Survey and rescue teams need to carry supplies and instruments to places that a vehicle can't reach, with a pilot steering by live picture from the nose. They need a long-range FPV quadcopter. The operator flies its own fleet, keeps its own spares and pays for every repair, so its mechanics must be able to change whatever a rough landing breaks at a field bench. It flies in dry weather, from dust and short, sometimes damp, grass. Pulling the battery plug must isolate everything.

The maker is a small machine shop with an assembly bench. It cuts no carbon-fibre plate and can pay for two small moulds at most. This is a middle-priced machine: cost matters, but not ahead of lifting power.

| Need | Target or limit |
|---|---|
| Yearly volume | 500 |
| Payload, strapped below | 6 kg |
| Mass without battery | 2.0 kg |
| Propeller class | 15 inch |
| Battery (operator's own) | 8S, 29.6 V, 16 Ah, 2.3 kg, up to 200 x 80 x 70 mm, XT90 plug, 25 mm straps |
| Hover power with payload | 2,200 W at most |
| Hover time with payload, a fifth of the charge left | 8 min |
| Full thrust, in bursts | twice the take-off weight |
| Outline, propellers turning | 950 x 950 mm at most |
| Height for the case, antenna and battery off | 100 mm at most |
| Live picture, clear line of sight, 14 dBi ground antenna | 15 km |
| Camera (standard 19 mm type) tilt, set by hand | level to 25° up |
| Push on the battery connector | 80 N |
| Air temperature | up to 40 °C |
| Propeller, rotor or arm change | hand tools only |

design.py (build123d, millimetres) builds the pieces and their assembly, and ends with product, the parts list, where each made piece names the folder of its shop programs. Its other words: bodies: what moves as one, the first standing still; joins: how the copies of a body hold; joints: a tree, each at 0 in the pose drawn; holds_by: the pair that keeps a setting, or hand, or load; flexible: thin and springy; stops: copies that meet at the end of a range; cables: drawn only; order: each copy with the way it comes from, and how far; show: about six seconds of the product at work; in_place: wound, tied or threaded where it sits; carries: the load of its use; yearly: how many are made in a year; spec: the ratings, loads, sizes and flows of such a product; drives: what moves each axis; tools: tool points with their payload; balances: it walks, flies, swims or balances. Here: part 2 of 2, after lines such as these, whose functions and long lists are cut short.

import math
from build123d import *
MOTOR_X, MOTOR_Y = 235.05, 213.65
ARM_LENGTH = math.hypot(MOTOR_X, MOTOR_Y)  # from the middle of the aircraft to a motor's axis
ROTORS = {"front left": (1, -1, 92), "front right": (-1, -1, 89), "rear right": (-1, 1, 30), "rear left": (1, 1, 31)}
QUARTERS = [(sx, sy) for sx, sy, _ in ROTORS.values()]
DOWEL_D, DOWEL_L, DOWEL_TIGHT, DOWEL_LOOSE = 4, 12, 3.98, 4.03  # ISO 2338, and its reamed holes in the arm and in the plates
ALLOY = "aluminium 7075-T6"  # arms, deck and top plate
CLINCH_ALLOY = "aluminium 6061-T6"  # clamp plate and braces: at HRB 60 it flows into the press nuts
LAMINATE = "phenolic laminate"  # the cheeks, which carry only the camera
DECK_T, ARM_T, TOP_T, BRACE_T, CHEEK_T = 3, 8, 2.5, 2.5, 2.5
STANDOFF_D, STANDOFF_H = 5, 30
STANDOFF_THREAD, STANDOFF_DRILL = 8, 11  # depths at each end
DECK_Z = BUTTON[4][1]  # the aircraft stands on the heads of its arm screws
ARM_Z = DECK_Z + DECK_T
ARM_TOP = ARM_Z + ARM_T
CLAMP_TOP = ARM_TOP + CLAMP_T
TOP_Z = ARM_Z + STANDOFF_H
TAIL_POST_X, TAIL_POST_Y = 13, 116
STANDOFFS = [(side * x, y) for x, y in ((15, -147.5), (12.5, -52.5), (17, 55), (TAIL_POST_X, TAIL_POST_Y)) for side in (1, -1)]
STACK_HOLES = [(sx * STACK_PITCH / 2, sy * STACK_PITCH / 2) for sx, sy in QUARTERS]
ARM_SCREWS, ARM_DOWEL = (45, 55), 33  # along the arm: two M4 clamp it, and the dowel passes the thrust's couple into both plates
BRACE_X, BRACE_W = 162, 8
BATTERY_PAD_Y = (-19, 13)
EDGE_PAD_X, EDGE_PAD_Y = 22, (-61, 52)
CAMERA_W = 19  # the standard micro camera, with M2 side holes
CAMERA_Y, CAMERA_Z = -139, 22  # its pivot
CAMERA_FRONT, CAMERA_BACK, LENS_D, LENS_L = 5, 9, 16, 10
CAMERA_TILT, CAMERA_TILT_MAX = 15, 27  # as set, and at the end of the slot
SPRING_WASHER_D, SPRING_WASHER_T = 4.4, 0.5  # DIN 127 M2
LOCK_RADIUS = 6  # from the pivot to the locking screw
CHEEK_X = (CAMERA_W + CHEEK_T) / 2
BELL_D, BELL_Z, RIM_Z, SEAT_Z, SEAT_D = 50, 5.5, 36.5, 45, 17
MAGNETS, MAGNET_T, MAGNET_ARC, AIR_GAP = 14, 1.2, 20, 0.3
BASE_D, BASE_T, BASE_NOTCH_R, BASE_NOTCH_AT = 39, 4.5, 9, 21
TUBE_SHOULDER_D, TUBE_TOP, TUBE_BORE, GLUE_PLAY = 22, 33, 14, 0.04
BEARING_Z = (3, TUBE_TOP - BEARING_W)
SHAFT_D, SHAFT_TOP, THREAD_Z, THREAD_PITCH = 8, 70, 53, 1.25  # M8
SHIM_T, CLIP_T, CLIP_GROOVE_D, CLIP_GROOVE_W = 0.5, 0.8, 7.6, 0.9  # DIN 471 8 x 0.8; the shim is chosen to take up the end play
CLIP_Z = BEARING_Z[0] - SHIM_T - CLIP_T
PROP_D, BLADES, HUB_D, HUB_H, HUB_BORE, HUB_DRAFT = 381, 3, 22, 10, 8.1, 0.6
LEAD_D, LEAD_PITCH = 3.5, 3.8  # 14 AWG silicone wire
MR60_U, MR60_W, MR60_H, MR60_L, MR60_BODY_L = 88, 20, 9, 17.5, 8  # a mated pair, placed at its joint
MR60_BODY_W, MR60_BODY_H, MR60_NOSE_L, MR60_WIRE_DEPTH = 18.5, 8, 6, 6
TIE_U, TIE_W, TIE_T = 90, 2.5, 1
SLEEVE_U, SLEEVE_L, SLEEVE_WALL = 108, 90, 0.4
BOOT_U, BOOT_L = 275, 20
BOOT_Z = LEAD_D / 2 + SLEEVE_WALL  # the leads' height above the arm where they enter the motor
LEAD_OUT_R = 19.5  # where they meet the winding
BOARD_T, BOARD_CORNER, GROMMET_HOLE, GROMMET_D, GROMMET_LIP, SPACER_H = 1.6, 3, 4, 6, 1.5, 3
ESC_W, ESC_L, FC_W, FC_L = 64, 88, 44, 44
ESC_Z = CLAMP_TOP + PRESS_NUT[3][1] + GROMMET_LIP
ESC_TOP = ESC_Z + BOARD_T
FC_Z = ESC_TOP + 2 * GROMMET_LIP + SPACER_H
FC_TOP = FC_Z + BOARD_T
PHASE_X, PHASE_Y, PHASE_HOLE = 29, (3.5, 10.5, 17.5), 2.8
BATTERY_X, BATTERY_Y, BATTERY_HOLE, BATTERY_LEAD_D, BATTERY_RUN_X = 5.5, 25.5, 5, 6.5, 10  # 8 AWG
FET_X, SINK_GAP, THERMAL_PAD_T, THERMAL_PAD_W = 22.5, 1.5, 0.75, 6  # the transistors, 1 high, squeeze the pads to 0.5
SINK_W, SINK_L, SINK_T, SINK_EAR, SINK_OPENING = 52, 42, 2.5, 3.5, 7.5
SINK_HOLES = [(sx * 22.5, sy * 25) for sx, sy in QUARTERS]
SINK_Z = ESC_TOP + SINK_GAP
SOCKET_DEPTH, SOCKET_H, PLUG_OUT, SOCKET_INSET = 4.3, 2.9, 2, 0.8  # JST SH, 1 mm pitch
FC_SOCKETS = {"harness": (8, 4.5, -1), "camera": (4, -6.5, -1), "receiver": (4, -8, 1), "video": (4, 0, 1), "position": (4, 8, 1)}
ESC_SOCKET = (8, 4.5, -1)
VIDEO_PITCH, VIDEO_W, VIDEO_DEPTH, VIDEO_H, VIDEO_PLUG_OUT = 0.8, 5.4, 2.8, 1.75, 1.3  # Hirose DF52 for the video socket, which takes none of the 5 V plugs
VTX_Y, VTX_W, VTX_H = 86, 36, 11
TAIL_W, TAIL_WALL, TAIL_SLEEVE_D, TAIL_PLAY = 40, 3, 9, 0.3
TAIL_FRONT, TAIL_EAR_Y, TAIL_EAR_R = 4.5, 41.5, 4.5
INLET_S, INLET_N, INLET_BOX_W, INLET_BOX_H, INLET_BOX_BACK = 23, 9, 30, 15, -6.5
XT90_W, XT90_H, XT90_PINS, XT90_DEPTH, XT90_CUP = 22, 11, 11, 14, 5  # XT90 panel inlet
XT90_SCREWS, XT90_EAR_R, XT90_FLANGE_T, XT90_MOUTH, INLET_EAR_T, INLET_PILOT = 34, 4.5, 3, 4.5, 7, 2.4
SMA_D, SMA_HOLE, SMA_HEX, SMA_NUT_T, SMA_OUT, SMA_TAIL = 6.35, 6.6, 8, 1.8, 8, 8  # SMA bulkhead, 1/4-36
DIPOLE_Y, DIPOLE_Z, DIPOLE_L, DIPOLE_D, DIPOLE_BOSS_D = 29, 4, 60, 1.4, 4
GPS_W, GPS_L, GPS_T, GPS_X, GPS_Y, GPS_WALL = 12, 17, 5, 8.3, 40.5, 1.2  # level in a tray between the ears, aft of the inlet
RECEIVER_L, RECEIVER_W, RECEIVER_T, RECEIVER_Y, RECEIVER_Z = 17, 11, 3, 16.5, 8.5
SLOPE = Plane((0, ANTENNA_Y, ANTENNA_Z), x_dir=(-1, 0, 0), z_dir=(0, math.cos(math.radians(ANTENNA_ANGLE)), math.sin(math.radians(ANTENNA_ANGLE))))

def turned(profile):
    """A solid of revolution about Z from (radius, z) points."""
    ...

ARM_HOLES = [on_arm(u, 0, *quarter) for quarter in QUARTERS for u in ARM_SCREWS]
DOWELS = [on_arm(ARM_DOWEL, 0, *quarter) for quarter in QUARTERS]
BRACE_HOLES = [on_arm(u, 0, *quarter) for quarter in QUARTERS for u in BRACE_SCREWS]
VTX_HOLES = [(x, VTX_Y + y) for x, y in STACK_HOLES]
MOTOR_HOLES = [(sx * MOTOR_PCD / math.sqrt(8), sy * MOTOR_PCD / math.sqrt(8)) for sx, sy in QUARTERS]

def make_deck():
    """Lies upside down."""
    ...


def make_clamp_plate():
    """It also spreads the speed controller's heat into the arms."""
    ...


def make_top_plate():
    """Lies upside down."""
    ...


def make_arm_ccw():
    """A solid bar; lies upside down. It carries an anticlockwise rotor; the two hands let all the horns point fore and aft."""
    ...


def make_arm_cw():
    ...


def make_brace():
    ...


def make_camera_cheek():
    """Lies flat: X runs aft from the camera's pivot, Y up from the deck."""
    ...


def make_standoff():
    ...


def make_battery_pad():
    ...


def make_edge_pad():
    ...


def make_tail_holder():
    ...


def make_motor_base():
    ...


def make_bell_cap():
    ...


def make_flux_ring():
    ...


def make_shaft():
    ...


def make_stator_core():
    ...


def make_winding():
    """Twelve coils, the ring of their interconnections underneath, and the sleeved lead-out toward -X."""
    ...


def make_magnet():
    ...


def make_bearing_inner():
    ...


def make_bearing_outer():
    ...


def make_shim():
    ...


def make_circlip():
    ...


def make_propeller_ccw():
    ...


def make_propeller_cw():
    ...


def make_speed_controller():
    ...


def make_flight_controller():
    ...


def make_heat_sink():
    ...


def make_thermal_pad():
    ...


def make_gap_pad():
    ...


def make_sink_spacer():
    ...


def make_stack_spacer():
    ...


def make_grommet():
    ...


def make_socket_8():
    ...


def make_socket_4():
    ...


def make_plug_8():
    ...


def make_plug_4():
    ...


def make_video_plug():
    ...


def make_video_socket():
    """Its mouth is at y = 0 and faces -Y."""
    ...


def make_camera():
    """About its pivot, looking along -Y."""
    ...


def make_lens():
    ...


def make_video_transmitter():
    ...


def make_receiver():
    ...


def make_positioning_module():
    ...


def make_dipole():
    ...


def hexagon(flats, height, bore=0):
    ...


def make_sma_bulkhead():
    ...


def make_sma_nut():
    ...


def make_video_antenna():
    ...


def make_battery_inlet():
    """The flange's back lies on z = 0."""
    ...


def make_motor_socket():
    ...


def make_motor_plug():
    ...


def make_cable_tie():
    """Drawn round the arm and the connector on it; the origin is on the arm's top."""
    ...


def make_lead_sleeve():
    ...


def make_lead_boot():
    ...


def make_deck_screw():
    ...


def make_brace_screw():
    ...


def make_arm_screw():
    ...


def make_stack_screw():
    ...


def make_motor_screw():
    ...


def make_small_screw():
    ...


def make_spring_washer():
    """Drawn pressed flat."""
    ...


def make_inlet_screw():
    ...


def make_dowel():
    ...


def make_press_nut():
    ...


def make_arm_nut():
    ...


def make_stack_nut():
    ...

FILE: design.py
def make_propeller_nut():
    with BuildPart() as nut:
        add(hexagon(13, 6.8))
        add(turned([(0, 0), (8.7, 0), (8.7, 1.2), (6.5, 2.3), (6.3, 6.8), (6.3, 8.4), (5.3, 9.4), (0, 9.4)]))  # flange, and the collar with its nylon ring
        Hole(SHAFT_D / 2)
    return nut.part


# ---------------------------------------------------------------- Places
OVER, ROLLED = Rot(180, 0, 0), Rot(0, 180, 0)
ARMS = [Pos(0, 0, ARM_TOP) * Rot(0, 0, math.degrees(math.atan2(sy * MOTOR_Y, sx * MOTOR_X))) for sx, sy in QUARTERS]  # on each arm's top, X outward
MOTORS = [arm * Pos(ARM_LENGTH, 0, 0) for arm in ARMS]
BELLS = [Pos(sx * MOTOR_X, sy * MOTOR_Y, ARM_TOP) * Rot(0, 0, angle) for sx, sy, angle in ROTORS.values()]
CAMERA = Pos(0, CAMERA_Y, CAMERA_Z) * Rot(-CAMERA_TILT, 0, 0)
CAMERA_SCREWS = [CAMERA * Pos(side * (CAMERA_W / 2 + CHEEK_T), y, 0) * Rot(0, 90 * side, 0) for side in (1, -1) for y in (0, LOCK_RADIUS)]
TAIL = Pos(0, TAIL_POST_Y, ARM_Z)
BACK = TAIL * SLOPE.location
INLET = BACK * Pos(0, INLET_S, INLET_N)
GPS = TAIL * Pos(GPS_X, GPS_Y, 2 * TAIL_EAR_R - GPS_T)
RECEIVER = TAIL * Pos(TAIL_WALL + (RECEIVER_T - TAIL_W) / 2, RECEIVER_Y, RECEIVER_Z)
DIPOLE = TAIL * Pos(0, DIPOLE_Y, DIPOLE_Z)
SOCKETS = {name: Pos(x, edge * (FC_L / 2 - SOCKET_INSET), FC_TOP) * Rot(0, 0, 90 + 90 * edge) for name, (_, x, edge) in FC_SOCKETS.items()}
SOCKETS_8 = [Pos(ESC_SOCKET[1], SOCKET_INSET - ESC_L / 2, ESC_TOP), SOCKETS["harness"]]
SOCKETS_4 = [SOCKETS[name] for name in ("camera", "receiver", "position")]

if __name__ == "__main__":
    arm_ccw, arm_cw, brace, cheek, standoff = make_arm_ccw(), make_arm_cw(), make_brace(), make_camera_cheek(), make_standoff()
    battery_pad, edge_pad = make_battery_pad(), make_edge_pad()
    motor_base, bell_cap, flux_ring, shaft = make_motor_base(), make_bell_cap(), make_flux_ring(), make_shaft()
    stator_core, winding, magnet = make_stator_core(), make_winding(), make_magnet()
    bearing_inner, bearing_outer, shim, circlip = make_bearing_inner(), make_bearing_outer(), make_shim(), make_circlip()
    propeller_ccw, propeller_cw, propeller_nut = make_propeller_ccw(), make_propeller_cw(), make_propeller_nut()
    motor_socket, motor_plug, cable_tie, lead_sleeve, lead_boot = make_motor_socket(), make_motor_plug(), make_cable_tie(), make_lead_sleeve(), make_lead_boot()
    grommet, stack_spacer, sink_spacer, thermal_pad = make_grommet(), make_stack_spacer(), make_sink_spacer(), make_thermal_pad()
    socket_8, socket_4, plug_8, plug_4 = make_socket_8(), make_socket_4(), make_plug_8(), make_plug_4()
    deck_screw, brace_screw, arm_screw, stack_screw = make_deck_screw(), make_brace_screw(), make_arm_screw(), make_stack_screw()
    motor_screw, inlet_screw, press_nut, stack_nut = make_motor_screw(), make_inlet_screw(), make_press_nut(), make_stack_nut()
    small_screw, spring_washer, arm_nut, dowel, gap_pad = make_small_screw(), make_spring_washer(), make_arm_nut(), make_dowel(), make_gap_pad()
    assembly = Compound(children=[
        Pos(0, 0, ARM_Z) * ROLLED * make_deck(),  # Deck-1
        *[place * OVER * arm_ccw for place in ARMS[0::2]],  # Arm CCW
        *[place * OVER * arm_cw for place in ARMS[1::2]],  # Arm CW
        Pos(0, 0, ARM_TOP) * make_clamp_plate(),  # Clamp plate-1
        Pos(0, 0, TOP_Z + TOP_T) * ROLLED * make_top_plate(),  # Top plate-1
        *[Rot(0, 0, turn) * Pos(BRACE_X, 0, ARM_Z - BRACE_T) * brace for turn in (0, 180)],  # Brace
        *[Pos(x, y, ARM_Z) * standoff for x, y in STANDOFFS],  # Standoff
        *[Pos(side * CHEEK_X - CHEEK_T / 2, CAMERA_Y, ARM_Z) * Plane.YZ.location * cheek for side in (1, -1)],  # Camera cheek
        *[Pos(0, y, TOP_Z + TOP_T) * battery_pad for y in BATTERY_PAD_Y],  # Battery pad
        *[Pos(side * EDGE_PAD_X, y, TOP_Z + TOP_T) * Rot(0, 0, 90 - 90 * side) * edge_pad for y in EDGE_PAD_Y for side in (1, -1)],  # Edge pad
        *[Pos(x, y, CLAMP_TOP) * arm_nut for x, y in ARM_HOLES],  # Arm nut
        *[Pos(x, y, CLAMP_TOP) * press_nut for x, y in STACK_HOLES],  # Press nut
        *[Pos(x, y, ARM_Z - BRACE_T) * OVER * press_nut for x, y in BRACE_HOLES],  # Press nut
        *[Pos(x, y, ARM_Z + (ARM_T - DOWEL_L) / 2) * dowel for x, y in DOWELS],  # Dowel
        *[Pos(x, y, DECK_Z) * OVER * arm_screw for x, y in ARM_HOLES],  # Arm screw
        *[Pos(x, y, DECK_Z) * OVER * stack_screw for x, y in STACK_HOLES],  # Stack screw
        *[Pos(x, y, ARM_TOP) * brace_screw for x, y in BRACE_HOLES],  # Brace screw
        *[Pos(x, y, DECK_Z) * OVER * deck_screw for x, y in STANDOFFS + VTX_HOLES],  # Deck screw
        *[Pos(x, y, TOP_Z + TOP_T) * deck_screw for x, y in STANDOFFS],  # Deck screw
        *[place * motor_base for place in MOTORS],  # Motor base
        *[place * stator_core for place in MOTORS],  # Stator core
        *[place * winding for place in MOTORS],  # Stator winding
        *[place * Pos(0, 0, z) * bearing_outer for place in MOTORS for z in BEARING_Z],  # Bearing outer ring
        *[place * Pos(0, 0, z) * bearing_inner for place in BELLS for z in BEARING_Z],  # Bearing inner ring
        *[place * Pos(x, y, -ARM_T) * OVER * motor_screw for place in MOTORS for x, y in MOTOR_HOLES],  # Motor screw
        *[place * shaft for place in BELLS],  # Shaft
        *[place * bell_cap for place in BELLS],  # Bell cap
        *[place * flux_ring for place in BELLS],  # Flux ring
        *[place * Rot(0, 0, 360 * k / MAGNETS) * magnet for place in BELLS for k in range(MAGNETS)],  # Magnet
        *[place * Pos(0, 0, CLIP_Z + CLIP_T) * shim for place in BELLS],  # Shim
        *[place * Pos(0, 0, CLIP_Z) * circlip for place in BELLS],  # Circlip
        *[place * Pos(0, 0, SEAT_Z) * propeller_ccw for place in BELLS[0::2]],  # Propeller CCW
        *[place * Pos(0, 0, SEAT_Z) * propeller_cw for place in BELLS[1::2]],  # Propeller CW
        *[place * Pos(0, 0, SEAT_Z + HUB_H) * propeller_nut for place in BELLS],  # Propeller nut
        *[place * Pos(MR60_U, 0, 0) * motor_socket for place in ARMS],  # Motor socket
        *[place * Pos(MR60_U, 0, 0) * motor_plug for place in ARMS],  # Motor plug
        *[place * Pos(TIE_U, 0, 0) * Rot(0, 0, 90 - 90 * sx) * cable_tie for place, (sx, _) in zip(ARMS, QUARTERS)],  # Cable tie
        *[place * Pos(SLEEVE_U, 0, MR60_H / 2) * lead_sleeve for place in ARMS],  # Lead sleeve
        *[place * Pos(BOOT_U, 0, BOOT_Z) * lead_boot for place in ARMS],  # Lead boot
        Pos(0, 0, ESC_Z) * make_speed_controller(),  # Speed controller-1
        Pos(0, 0, SINK_Z) * make_heat_sink(),  # Heat sink-1
        *[Pos(side * FET_X, 0, SINK_Z - THERMAL_PAD_T) * thermal_pad for side in (1, -1)],  # Thermal pad
        *[Pos(side * FET_X, 0, CLAMP_TOP) * gap_pad for side in (1, -1)],  # Gap pad
        *[Pos(x, y, ESC_TOP) * sink_spacer for x, y in SINK_HOLES],  # Sink spacer
        *[Pos(x, y, ESC_Z) * OVER * small_screw for x, y in SINK_HOLES],  # Sink screw
        Pos(0, 0, FC_Z) * make_flight_controller(),  # Flight controller-1
        *[Pos(x, y, z - GROMMET_LIP) * grommet for z in (ESC_Z, FC_Z) for x, y in STACK_HOLES],  # Grommet
        *[Pos(x, y, ESC_TOP + GROMMET_LIP) * stack_spacer for x, y in STACK_HOLES],  # Stack spacer
        *[Pos(x, y, FC_TOP + GROMMET_LIP) * stack_nut for x, y in STACK_HOLES],  # Stack nut
        *[place * socket_8 for place in SOCKETS_8],  # Harness socket
        *[place * plug_8 for place in SOCKETS_8],  # Harness plug
        *[place * socket_4 for place in SOCKETS_4],  # Signal socket
        *[place * plug_4 for place in SOCKETS_4],  # Signal plug
        SOCKETS["video"] * make_video_socket(),  # Video socket-1
        SOCKETS["video"] * make_video_plug(),  # Video plug-1
        CAMERA * make_camera(),  # Camera-1
        CAMERA * make_lens(),  # Camera lens-1
        *[place * spring_washer for place in CAMERA_SCREWS],  # Spring washer
        *[place * Pos(0, 0, SPRING_WASHER_T) * small_screw for place in CAMERA_SCREWS],  # Camera screw
        Pos(0, VTX_Y, ARM_Z) * make_video_transmitter(),  # Video transmitter-1
        TAIL * make_tail_holder(),  # Tail holder-1
        INLET * make_battery_inlet(),  # Battery inlet-1
        *[INLET * Pos(side * XT90_SCREWS / 2, 0, XT90_FLANGE_T) * inlet_screw for side in (1, -1)],  # Inlet screw
        BACK * make_sma_bulkhead(),  # SMA bulkhead-1
        BACK * make_sma_nut(),  # SMA nut-1
        BACK * make_video_antenna(),  # Video antenna-1
        GPS * make_positioning_module(),  # Positioning module-1
        RECEIVER * make_receiver(),  # Receiver-1
        DIPOLE * make_dipole(),  # Receiver antenna-1
    ])


# ---------------------------------------------------------------- Product
def copies(name, last, first=1):
    return [f"{name}-{k}" for k in range(first, last + 1)]


def spot(place, x=0, y=0, z=0):
    return [round(v, 3) for v in (place * Pos(x, y, z)).position]


def way(place, x=0, y=0, z=0):
    return [round(b - a, 3) for a, b in zip(spot(place), spot(place, x, y, z))]


def thread(d, pitch, start, end, male=False):
    return {"male": male, "d": d, "pitch": pitch, "from": list(start), "to": list(end)}


def motor_leads(n):
    """Three phases from the speed controller to the connector, and on along the arm to the winding."""
    (sx, sy), place, height = QUARTERS[n], ARMS[n], MR60_H / 2
    outward, leads = way(place, 1), []
    for k, pad_y in enumerate(PHASE_Y):
        w = (k - 1) * LEAD_PITCH * sx * sy
        inner = [[sx * PHASE_X, sy * pad_y, ESC_TOP + LEAD_D / 2], spot(place, ARM_SCREWS[1], w * 1.2, 8), spot(place, MR60_U - MR60_L, w, height),
                 spot(place, MR60_U - MR60_L + MR60_WIRE_DEPTH, w, height)]
        outer = [(MR60_U + MR60_L - MR60_WIRE_DEPTH, height), (SLEEVE_U, height), (SLEEVE_U + SLEEVE_L, height), (235, height + 1), (BOOT_U, BOOT_Z), (ARM_LENGTH - LEAD_OUT_R, BOOT_Z)]
        leads.append({"d": LEAD_D, "finish": "black rubber", "through": [["frame", inner[0], [sx * (1 - 0.3 * k), sy * (0.4 + 0.3 * k), 0.1]], ["frame", inner[1], way(place, 1, 0, -0.15)],
                                                                         ["frame", inner[2], outward], ["frame", inner[3], outward]]})
        leads.append({"d": LEAD_D, "finish": "black rubber", "through": [["frame", spot(place, u, w, z), outward] for u, z in outer]})
    return leads


def cable(d, finish, *points):
    return {"d": d, "finish": finish, "through": [list(p) if isinstance(p[0], str) else ["frame", list(p[0]), list(p[1])] for p in points]}


def from_plug(place, x=0, out=PLUG_OUT, height=SOCKET_H):
    return spot(place, x, -out, height / 2), way(place, y=-1)


AFT, FORE, ABOVE, BELOW = [0, 1, 0], [0, -1, 0], [0, 0, 1], [0, 0, -1]
OUTWARD, INWARD = way(BACK, z=1), way(BACK, z=-1)
WIRE_COLOURS = ("black", "red", "yellow", "white", "green", "blue", "orange", "grey")

#   VBAT   8S battery, 29.6 V (33.6 V full): XT90 inlet, two 8 AWG leads, speed controller. 74 A in a hover at rated load; the flight controller holds
#          the sum of the four channels to the inlet's 90 A, but for bursts of 2 s to 200 A, which warm its contacts and leads by 15 K at most.
#          Eight 120 uF hybrid polymer capacitors, 4.6 A each even at 125 C, share the hover's 39 A of ripple with twelve ceramic ones; a suppressor diode takes the spikes.
#          The battery and its straps are the pilot's. As on all such aircraft the motors' supply has no fuse
#   motors one 100 A channel each, with a shunt and an amplifier of its own: 40 A in a hover at rated load, 45 A rated, 88 A for 2 s and then the MR60's 60 A.
#          Its processor regulates that current, and its comparator ends any pulse that reaches 100 A, also with a blocked propeller.
#          Three 14 AWG leads through an MR60 pair, whose contacts a burst warms by 20 K; braked electrically, sensed by back-EMF
#   heat   38 W in that hover. The upper transistors pass theirs to the heat sink, the lower ones through the gap pads to clamp plate, deck and arms,
#          which lie in the propellers' air: about 1.4 K/W together, so the board stands 55 K above the air
#   12 V   the speed controller's first converter, 0.1 A: gate drivers; its second gives 3.3 V, 0.1 A, to the four processors
#   VBAT   0.6 A through a 1.5 A fuse and the eight-way harness, with four throttle lines, current and telemetry: flight controller
#   9 V    the flight controller's first converter, 1.2 A: video transmitter (four wires, on a 1.5 A plug of its own kind), from there by coaxial lead to the SMA bulkhead
#   5 V    its second converter, 0.6 A: camera (three wires), receiver and positioning module (four wires each), and 3.3 V for processor, gyro and barometer.
#          On the bench USB feeds this rail, and a diode ahead of the converter keeps it off VBAT
#   stop   the radio's arming switch cuts all four channels, as does the loss of the link where no rescue return is possible; the XT90 plug isolates
# Both boards take the usual open-source firmware, which is loaded after assembly
cables = [lead for n in range(4) for lead in motor_leads(n)]
cables += [cable(BATTERY_LEAD_D, colour, ((side * BATTERY_X, BATTERY_Y, ESC_TOP + BATTERY_LEAD_D / 2), AFT),
                 ((side * BATTERY_RUN_X, 55, 23.5), AFT), ((side * BATTERY_RUN_X, 82, 23.5), AFT), ((side * XT90_PINS / 2, 107, 24), AFT),
                 (spot(INLET, -side * XT90_PINS / 2, 0, -XT90_DEPTH - XT90_CUP), OUTWARD))
           for side, colour in ((1, "red rubber"), (-1, "black rubber"))]
cables += [cable(0.8, f"{colour} plastic", from_plug(SOCKETS_8[0], k - 3.5), ((ESC_SOCKET[1] + k - 3.5, -ESC_L / 2 - 6, 25), ABOVE),
                 ((ESC_SOCKET[1] + k - 3.5, -ESC_L / 2 - 2, FC_TOP + SOCKET_H / 2), AFT), (from_plug(SOCKETS_8[1], k - 3.5)[0], AFT)) for k, colour in enumerate(WIRE_COLOURS)]
cables += [cable(0.9, f"{colour} plastic", from_plug(SOCKETS["camera"], k - 1.5), ((k - 8, -60, 27), FORE), ((k - 26, -102, 24), FORE), ((k - 26, -114, 21), FORE),
                 ((-CHEEK_X, k - 122, 20.5), [1, 0, 0]), ("camera", spot(CAMERA, k - 1, CAMERA_BACK, 2), way(CAMERA, y=-1))) for k, colour in enumerate(WIRE_COLOURS[:3])]
for k, colour in enumerate(WIRE_COLOURS[:4]):
    x = 1.5 - k  # the rear sockets' ways run from +X
    cables += [cable(0.6, f"{colour} plastic", from_plug(SOCKETS["video"], -x * VIDEO_PITCH, VIDEO_PLUG_OUT, VIDEO_H), ((x, 36, 31.5), AFT), ((x, 58, 31.5), AFT),
                     ((x, VTX_Y - VTX_W / 2 + 2, ARM_Z + VTX_H), [0, 0.3, -1])),
               cable(0.8, f"{colour} plastic", from_plug(SOCKETS["receiver"], -x), ((x - 4.5, 58, 31.5), AFT), ((x - 4.5, 84, 18.5), AFT), ((x - 4.5, 120, 17), AFT),
                     (spot(RECEIVER, RECEIVER_T / 2, x - 3, 2), [-1, 0, 0])),
               cable(0.8, f"{colour} plastic", from_plug(SOCKETS["position"], -x), ((x + 4.5, 58, 31.5), AFT), ((x + 4.5, 84, 18.5), AFT), ((x + 4.5, 120, 15.5), [0.2, 1, -0.2]),
                     (spot(GPS, x, DIPOLE_Y - GPS_Y, 3), [0, 1, -0.3]), (spot(GPS, x, -GPS_W / 2, 1.5), AFT))]
cables += [cable(1.8, "black rubber", ((0, VTX_Y + VTX_W / 2 + 2, ARM_Z + VTX_H / 2), AFT), ((0, 128, 9), AFT), (spot(BACK, z=-TAIL_WALL - SMA_TAIL), OUTWARD)),
           cable(1.1, "grey plastic", (spot(RECEIVER, RECEIVER_T / 2, 3, -3), [1, 0, 0]), (spot(DIPOLE, -6, -DIPOLE_BOSS_D / 2), AFT))]

CARBON, ANODISED, BLACK_STEEL = "#303033 plastic", "black anodised", "blackened steel"
STATOR, MR60 = "wound stator of a brushless outrunner motor 4320, 12 slots, 560 KV, 33.6 V, 90 A", "MR60 three-pole connector pair with sheaths, 60 A"
FPV_CAMERA = "FPV micro camera 19 x 19, 1500 TVL, 5 V 0.6 W"
SH_8, SH_4 = "JST SH connector pair, 8 ways", "JST SH connector pair, 4 ways"
DF52_4 = "Hirose DF52 connector pair, 4 ways, 1.5 A on 28 AWG"
ARM_NAMES = ["Arm CCW-1", "Arm CW-1", "Arm CCW-2", "Arm CW-2"]
BRACE_NUTS = {1: copies("Press nut", 6, 5) + copies("Press nut", 12, 11), 2: copies("Press nut", 10, 7)}
PROPELLERS = ["Propeller CCW-1", "Propeller CW-1", "Propeller CCW-2", "Propeller CW-2"]


def magnets(n):
    return copies("Magnet", n * MAGNETS, (n - 1) * MAGNETS + 1)


def motor_joins(n):
    bearings = (2 * n - 1, 2 * n)
    return [[f"Stator core-{n}", f"Motor base-{n}", "glue"], [f"Bell cap-{n}", f"Shaft-{n}", "press"], [f"Flux ring-{n}", f"Bell cap-{n}", "glue"],
            *[[f"Bearing outer ring-{k}", f"Motor base-{n}", "press"] for k in bearings],  # with retaining compound as well
            *[[one, f"Flux ring-{n}", "glue"] for one in magnets(n)], [f"Circlip-{n}", f"Shaft-{n}", "snap"],
            [f"Cable tie-{n}", ARM_NAMES[n - 1], "tie"], [f"Cable tie-{n}", f"Motor plug-{n}", "tie"]]


def put(names, side=ABOVE, travel=30):
    return {"put": [names] if isinstance(names, str) else names, "from": side, "travel": travel}


def motor_steps(n):
    def bearing(k):
        return [f"Bearing outer ring-{k}", f"Bearing inner ring-{k}"]

    return [{"group": f"rotor {n}", "steps": [{"put": [f"Bell cap-{n}"]}, put(f"Shaft-{n}", BELOW, 45), put(f"Flux ring-{n}", BELOW, 10), put(magnets(n), BELOW)]},
            {"group": f"motor {n}", "steps": [{"put": [f"Motor base-{n}"]}, put(bearing(2 * n - 1), BELOW, 12), put(bearing(2 * n), ABOVE, 10),
                                              put([f"Stator core-{n}", f"Stator winding-{n}"], ABOVE, 36), put(f"@rotor {n}", ABOVE, 40),
                                              put(f"Shim-{n}", BELOW, 6), put(f"Circlip-{n}", BELOW, 6)]},
            put(f"@motor {n}", ABOVE, 10), put(copies("Motor screw", 4 * n, 4 * n - 3), BELOW, 15)]


product = {
    "name": "15-inch long-range FPV quadcopter",
    "yearly": 500,
    "pieces": {
        **{name: {"folder": name.lower().replace(" ", "_"), "material": ALLOY, "finish": ANODISED} for name in ("Deck", "Top plate", "Arm CCW", "Arm CW")},
        **{name: {"folder": name.lower().replace(" ", "_"), "material": CLINCH_ALLOY, "finish": ANODISED} for name in ("Clamp plate", "Brace")},
        "Camera cheek": {"folder": "camera_cheek", "material": LAMINATE, "finish": CARBON},
        "Standoff": {"bought": "aluminium round standoff M3 x 30, female-female, outside 5", "material": "aluminium", "finish": "black anodised", "grams": 1.2,
                     "threads": [thread(3, 0.5, (0, 0, 0), (0, 0, STANDOFF_THREAD)), thread(3, 0.5, (0, 0, STANDOFF_H), (0, 0, STANDOFF_H - STANDOFF_THREAD))]},
        "Battery pad": {"folder": "battery_pad", "material": "rubber EPDM", "finish": "black rubber"},
        "Edge pad": {"folder": "edge_pad", "material": "rubber EPDM", "finish": "black rubber"},
        "Tail holder": {"folder": "tail_holder", "material": "PA12", "finish": "black plastic"},
        "Motor base": {"folder": "motor_base", "material": "aluminium 7075-T6", "finish": "black anodised", "threads": [thread(4, 0.7, (x, y, 0), (x, y, BASE_T)) for x, y in MOTOR_HOLES]},
        # each bell is balanced with epoxy paste once its magnets are in, and each propeller by sanding its hub
        "Bell cap": {"folder": "bell_cap", "material": "aluminium 7075-T6", "finish": "black anodised"},
        "Flux ring": {"folder": "flux_ring", "material": "mild steel S235", "finish": "black paint"},
        "Shaft": {"folder": "shaft", "material": "stainless steel 420", "finish": "steel", "threads": [thread(SHAFT_D, THREAD_PITCH, (0, 0, SHAFT_TOP), (0, 0, THREAD_Z), True)]},
        "Propeller CCW": {"folder": "propeller_ccw", "material": "PA6-GF30", "finish": "#3a3a3d plastic"},
        "Propeller CW": {"folder": "propeller_cw", "material": "PA6-GF30", "finish": "#3a3a3d plastic"},
        "Speed controller": {"folder": "speed_controller", "material": "FR4", "finish": "black plastic"},
        "Flight controller": {"folder": "flight_controller", "material": "FR4", "finish": "black plastic"},
        "Heat sink": {"folder": "heat_sink", "material": "aluminium 6061-T6", "finish": "black anodised", "threads": [thread(2, 0.4, (x, y, 0), (x, y, SINK_T)) for x, y in SINK_HOLES]},
        "Stator core": {"bought": STATOR, "material": "electrical steel", "finish": "dark grey paint", "grams": 76},
        "Stator winding": {"bought": STATOR, "material": "copper", "finish": "#8f3f24 paint", "grams": 58},
        "Magnet": {"bought": "NdFeB arc magnet N52H, 20 x 7.8 x 1.2", "material": "neodymium", "finish": "nickel", "grams": 1.36},
        "Bearing outer ring": {"bought": "BEARING 688"},
        "Bearing inner ring": {"bought": "BEARING 688"},
        "Shim": {"bought": "shim ring 8 x 10.6 x 0.5, steel", "material": "steel", "finish": "steel", "grams": 0.15},
        "Circlip": {"bought": "shaft circlip DIN 471 8 x 0.8, groove 7.6 x 0.9", "material": "spring steel", "finish": BLACK_STEEL, "grams": 0.235, "flexible": True},
        "Propeller nut": {"bought": "flanged nylon-insert lock nut M8, DIN 6926", "material": "steel", "finish": BLACK_STEEL, "grams": 7.5,
                          "threads": [thread(SHAFT_D, THREAD_PITCH, (0, 0, 0), (0, 0, 9.4))]},
        "Motor socket": {"bought": MR60, "material": "pa66", "finish": "#62666b plastic", "grams": 4},
        "Motor plug": {"bought": MR60, "material": "pa66", "finish": "#62666b plastic", "grams": 4},
        "Cable tie": {"bought": "cable tie 2.5 x 100, nylon, 80 N", "material": "pa66", "finish": "black plastic", "grams": 0.3, "flexible": True},
        "Lead sleeve": {"bought": "heat-shrink sleeve 12 mm, 90 long", "material": "polyolefin rubber", "finish": "black rubber", "grams": 1.2},
        "Lead boot": {"bought": "heat-shrink sleeve 12 mm, 20 long", "material": "polyolefin rubber", "finish": "black rubber", "grams": 0.3},
        "Thermal pad": {"bought": "thermal pad 0.75 mm, 6 x 41, self-adhesive", "material": "silicone", "finish": "grey rubber", "grams": 0.3},
        "Gap pad": {"bought": "thermal gap pad 2.5 mm, 6 x 41, soft, insulating, 6 W/mK, self-adhesive", "material": "silicone", "finish": "grey rubber", "grams": 1.9},
        "Sink spacer": {"bought": "nylon spacer M2 x 1.5, outside 4", "material": "pa66", "finish": "black plastic", "grams": 0.02},
        "Stack spacer": {"bought": "aluminium round spacer M3 x 3, plain, outside 6", "material": "aluminium", "finish": "aluminium", "grams": 0.16},
        "Grommet": {"bought": "anti-vibration grommet M3 for a 4 mm hole, 1.6 mm board", "material": "silicone", "finish": "blue rubber", "grams": 0.1},
        "Harness socket": {"bought": SH_8, "material": "pa66", "finish": "white plastic", "grams": 0.2},
        "Harness plug": {"bought": SH_8, "material": "pa66", "finish": "white plastic", "grams": 0.1},
        "Signal socket": {"bought": SH_4, "material": "pa66", "finish": "white plastic", "grams": 0.1},
        "Signal plug": {"bought": SH_4, "material": "pa66", "finish": "white plastic", "grams": 0.05},
        "Video socket": {"bought": DF52_4, "material": "pa66", "finish": "black plastic", "grams": 0.05},
        "Video plug": {"bought": DF52_4, "material": "pa66", "finish": "black plastic", "grams": 0.03},
        "Camera": {"bought": FPV_CAMERA, "material": "aluminium", "finish": "black plastic", "grams": 8.5,
                   "threads": [thread(2, 0.4, (side * CAMERA_W / 2, y, 0), (side * (CAMERA_W / 2 - 3.5), y, 0)) for side in (1, -1) for y in (0, LOCK_RADIUS)]},
        "Camera lens": {"bought": FPV_CAMERA, "material": "glass", "finish": "#1c2230 plastic", "grams": 0.3},

        "Video transmitter": {"bought": "video transmitter 5.8 GHz, 3 W out, 9 V 1.2 A, in a finned case", "material": "aluminium", "finish": "black anodised", "grams": 24,
                              "threads": [thread(3, 0.5, (x, y, 0), (x, y, 7)) for x, y in STACK_HOLES]},
        "Battery inlet": {"bought": "XT90 panel inlet, male, 90 A", "material": "pa66", "finish": "black plastic", "grams": 12},
        "SMA bulkhead": {"bought": "SMA bulkhead jack on an MMCX coaxial lead", "material": "brass", "finish": "brass", "grams": 3.5,
                         "threads": [thread(SMA_D, 0.706, (0, 0, SMA_OUT), (0, 0, -1), True)]},
        "SMA nut": {"bought": "SMA panel nut 1/4-36", "material": "brass", "finish": "brass", "grams": 0.4, "threads": [thread(SMA_D, 0.706, (0, 0, 0), (0, 0, SMA_NUT_T))]},
        "Video antenna": {"bought": "video antenna 5.8 GHz, circular, 170 long, SMA plug", "material": "coaxial stem, PC cap", "finish": "#2a2a2c plastic", "grams": 11,
                          "threads": [thread(SMA_D, 0.706, (0, 0, SMA_OUT - 5), (0, 0, SMA_OUT))]},
        "Positioning module": {"bought": "GNSS module 12 x 17 with patch antenna, sleeved, 5 V 0.15 W", "material": "ceramic", "finish": "black plastic", "grams": 2.5},
        "Receiver": {"bought": "radio receiver 2.4 GHz, sleeved, 5 V 0.5 W", "material": "FR4", "finish": "black plastic", "grams": 1},
        "Receiver antenna": {"bought": "T dipole antenna 2.4 GHz", "material": "TPE", "finish": "black rubber", "grams": 1},
        "Press nut": {"bought": "CLINCH M3", "finish": BLACK_STEEL},
        "Arm nut": {"bought": "CLINCH M4", "finish": BLACK_STEEL},
        "Dowel": {"bought": "ISO2338 4x12"},
        "Stack nut": {"bought": "ISO10511 M3"},
        # every screw that goes into metal, but for the camera's, is set in medium thread locker
        "Deck screw": {"bought": "ISO7380 M3x8", "finish": BLACK_STEEL},
        "Brace screw": {"bought": "ISO7380 M3x12", "finish": BLACK_STEEL},
        "Arm screw": {"bought": "ISO7380 M4x16", "finish": BLACK_STEEL},
        "Stack screw": {"bought": "ISO7380 M3x32", "finish": BLACK_STEEL},
        "Motor screw": {"bought": "ISO7380 M4x12", "finish": BLACK_STEEL},
        "Sink screw": {"bought": "ISO4762 M2x6", "finish": BLACK_STEEL},
        "Camera screw": {"bought": "ISO4762 M2x6", "finish": BLACK_STEEL},
        "Spring washer": {"bought": "spring washer DIN 127 M2", "material": "spring steel", "finish": BLACK_STEEL, "grams": 0.04},
        "Inlet screw": {"bought": "TAPPING 2.9x9.5", "finish": BLACK_STEEL},
    },
    "bodies": {
        "frame": ["Deck-1"],
        **{f"{name} rotor": [f"{piece}-{n}" for piece in ("Shaft", "Bell cap", "Flux ring", "Shim", "Circlip", "Propeller nut")]
           + [PROPELLERS[n - 1], *copies("Bearing inner ring", 2 * n, 2 * n - 1), *magnets(n)] for n, name in enumerate(ROTORS, 1)},
        "camera": ["Camera-1", "Camera lens-1", *copies("Camera screw", 4), *copies("Spring washer", 4)],
    },
    "joins": [
        *[join for n in (1, 2, 3, 4) for join in motor_joins(n)],
        *[[nut, "Clamp plate-1", "press"] for nut in copies("Arm nut", 8) + copies("Press nut", 4)],
        *[[nut, f"Brace-{k}", "press"] for k, nuts in BRACE_NUTS.items() for nut in nuts],
        *[[f"Dowel-{n}", arm, "press"] for n, arm in enumerate(ARM_NAMES, 1)],
        *[[pad, "Top plate-1", "glue"] for pad in copies("Battery pad", 2) + copies("Edge pad", 4)],
        *[[pad, "Heat sink-1", "glue"] for pad in copies("Thermal pad", 2)],
        *[[pad, "Clamp plate-1", "glue"] for pad in copies("Gap pad", 2)],
        ["Harness socket-1", "Speed controller-1", "solder"],
        *[[one, "Flight controller-1", "solder"] for one in ["Harness socket-2", "Video socket-1", *copies("Signal socket", 3)]],
        ["Positioning module-1", "Tail holder-1", "glue"], ["Receiver-1", "Tail holder-1", "glue"],  # on double-sided tape
        ["Receiver antenna-1", "Tail holder-1", "snap"], *[["Tail holder-1", post, "press"] for post in copies("Standoff", 8, 7)],
    ],
    "joints": [
        *[{"name": name, "type": "hinge", "on": "frame", "moves": f"{name} rotor", "at": spot(place, z=TUBE_TOP), "axis": [0, 0, 1]} for name, place in zip(ROTORS, BELLS)],
        {"name": "camera tilt", "type": "hinge", "on": "frame", "moves": "camera", "at": spot(CAMERA), "axis": [-1, 0, 0],
         "range": [-CAMERA_TILT, CAMERA_TILT_MAX - CAMERA_TILT], "holds_by": ["Spring washer-2", "Camera cheek-1"]},
    ],
    "stops": [{"joint": "camera tilt", "at": at, "between": ["Camera screw-2", "Camera cheek-1"]} for at in (-CAMERA_TILT, CAMERA_TILT_MAX - CAMERA_TILT)],
    # 560 rpm/V gives 0.017 N m/A, and 16,600 rpm without load at 29.6 V. A propeller lifts its quarter of 11.3 kg at 5,300 rpm and 0.67 N m, and 62 N at the peak
    "drives": [{"joint": name, "by": [f"Stator core-{n}", f"Flux ring-{n}"], "rated": 0.77, "peak": 1.5, "speed": 99600} for n, name in enumerate(ROTORS, 1)],
    "tools": [{"on": "Deck-1", "at": [0, 0, DECK_Z], "payload_kg": 6}],
    "balances": True,
    "cables": cables,
    "order": [
        {"put": ["Deck-1"]},
        {"group": "clamp", "steps": [{"put": ["Clamp plate-1"]}, put(copies("Arm nut", 8) + copies("Press nut", 4), travel=5)]},
        *[step for n, arm in enumerate(ARM_NAMES, 1) for step in (
            {"group": f"arm {n}", "steps": [{"put": [arm]}, put(f"Dowel-{n}", travel=12)]}, put(f"@arm {n}", travel=10))],
        put("@clamp", travel=10),
        put(copies("Arm screw", 8), BELOW, 20), put(copies("Stack screw", 4), BELOW, 35),
        *[step for k, nuts in BRACE_NUTS.items() for step in (
            {"group": f"brace {k}", "steps": [{"put": [f"Brace-{k}"]}, put(nuts, BELOW, 5)]}, put(f"@brace {k}", BELOW, 10))],
        put(copies("Brace screw", 8), travel=15),
        *[step for n in (1, 2, 3, 4) for step in motor_steps(n)],
        {"group": "sink", "steps": [{"put": ["Heat sink-1"]}, put(copies("Thermal pad", 2), BELOW, 5)]},
        {"group": "speed controller", "steps": [{"put": ["Speed controller-1"]}, put("Harness socket-1", travel=5),
                                                put(copies("Grommet", 4), travel=8), put(copies("Sink spacer", 4), travel=5), put("@sink", travel=10),
                                                put(copies("Sink screw", 4), BELOW, 8)]},
        put(copies("Gap pad", 2), travel=5), put("@speed controller", travel=20), put(copies("Stack spacer", 4), travel=15),
        {"group": "flight controller", "steps": [{"put": ["Flight controller-1"]}, put(["Harness socket-2", "Video socket-1", *copies("Signal socket", 3)], travel=5),
                                                 put(copies("Grommet", 8, 5), travel=8)]},
        put("@flight controller", travel=12), put(copies("Stack nut", 4), travel=6), put(copies("Harness plug", 2), FORE, 5),
        *[step for n in (1, 2, 3, 4) for step in (put(f"Motor socket-{n}", travel=12), put(f"Motor plug-{n}", way(ARMS[n - 1], 1), 8),
                                                     {"put": [f"Cable tie-{n}"], "in_place": "tied"})],
        {"put": copies("Lead boot", 4) + copies("Lead sleeve", 4), "in_place": "threaded"},  # shrunk on before the plugs are soldered to the leads
        put(copies("Standoff", 8), travel=10), put(copies("Deck screw", 8), BELOW, 12),
        put("Video transmitter-1"), put(copies("Deck screw", 12, 9), BELOW, 12),
        {"group": "camera", "steps": [{"put": ["Camera-1", "Camera lens-1"]}, *[
            put(names, [side, 0, 0], 10) for k, side in ((1, 1), (2, -1))
            for names in (f"Camera cheek-{k}", copies("Spring washer", 2 * k, 2 * k - 1), copies("Camera screw", 2 * k, 2 * k - 1))]]},
        put("@camera", travel=40),
        {"group": "tail", "steps": [{"put": ["Tail holder-1"]}, put("Positioning module-1", travel=10), put("SMA bulkhead-1", INWARD, 12), put("SMA nut-1", OUTWARD, 12),
                                    put("Battery inlet-1", OUTWARD, 25), put(copies("Inlet screw", 2), OUTWARD, 12), put("Receiver-1", BELOW, 20),
                                    put("Receiver antenna-1", BELOW, 10)]},
        put("@tail", travel=35), put("Video antenna-1", OUTWARD, 10),
        put("Signal plug-1", FORE, 5), put(["Video plug-1", *copies("Signal plug", 3, 2)], AFT, 5),
        put("Top plate-1", travel=20), put(copies("Deck screw", 20, 13), travel=12), put(copies("Battery pad", 2) + copies("Edge pad", 4), travel=10),
        put(PROPELLERS), put(copies("Propeller nut", 4), travel=20),
    ],
    "show": [{"move": {"camera tilt": -CAMERA_TILT}, "seconds": 0.6}, {"move": {"camera tilt": CAMERA_TILT_MAX - CAMERA_TILT}, "seconds": 0.9},
             *[{"move": {name: -sx * sy * turns * 360 for name, (sx, sy, _) in ROTORS.items()}, "seconds": seconds, "steady": True} for turns, seconds in ((1, 1.5), (3, 1.5), (7, 2))]],
    "carries": [{"on": copies("Battery pad", 2) + copies("Edge pad", 4), "newtons": 50}],  # the 2.3 kg battery at full thrust
    "spec": {"grams": 2000, "volts": 29.6, "watts": 2200,
             "loads": [{"on": "Motor base-1", "newtons": 62, "way": ABOVE, "at": spot(MOTORS[0])}, {"on": "Battery inlet-1", "newtons": 80, "way": INWARD, "at": spot(INLET)}]},
}
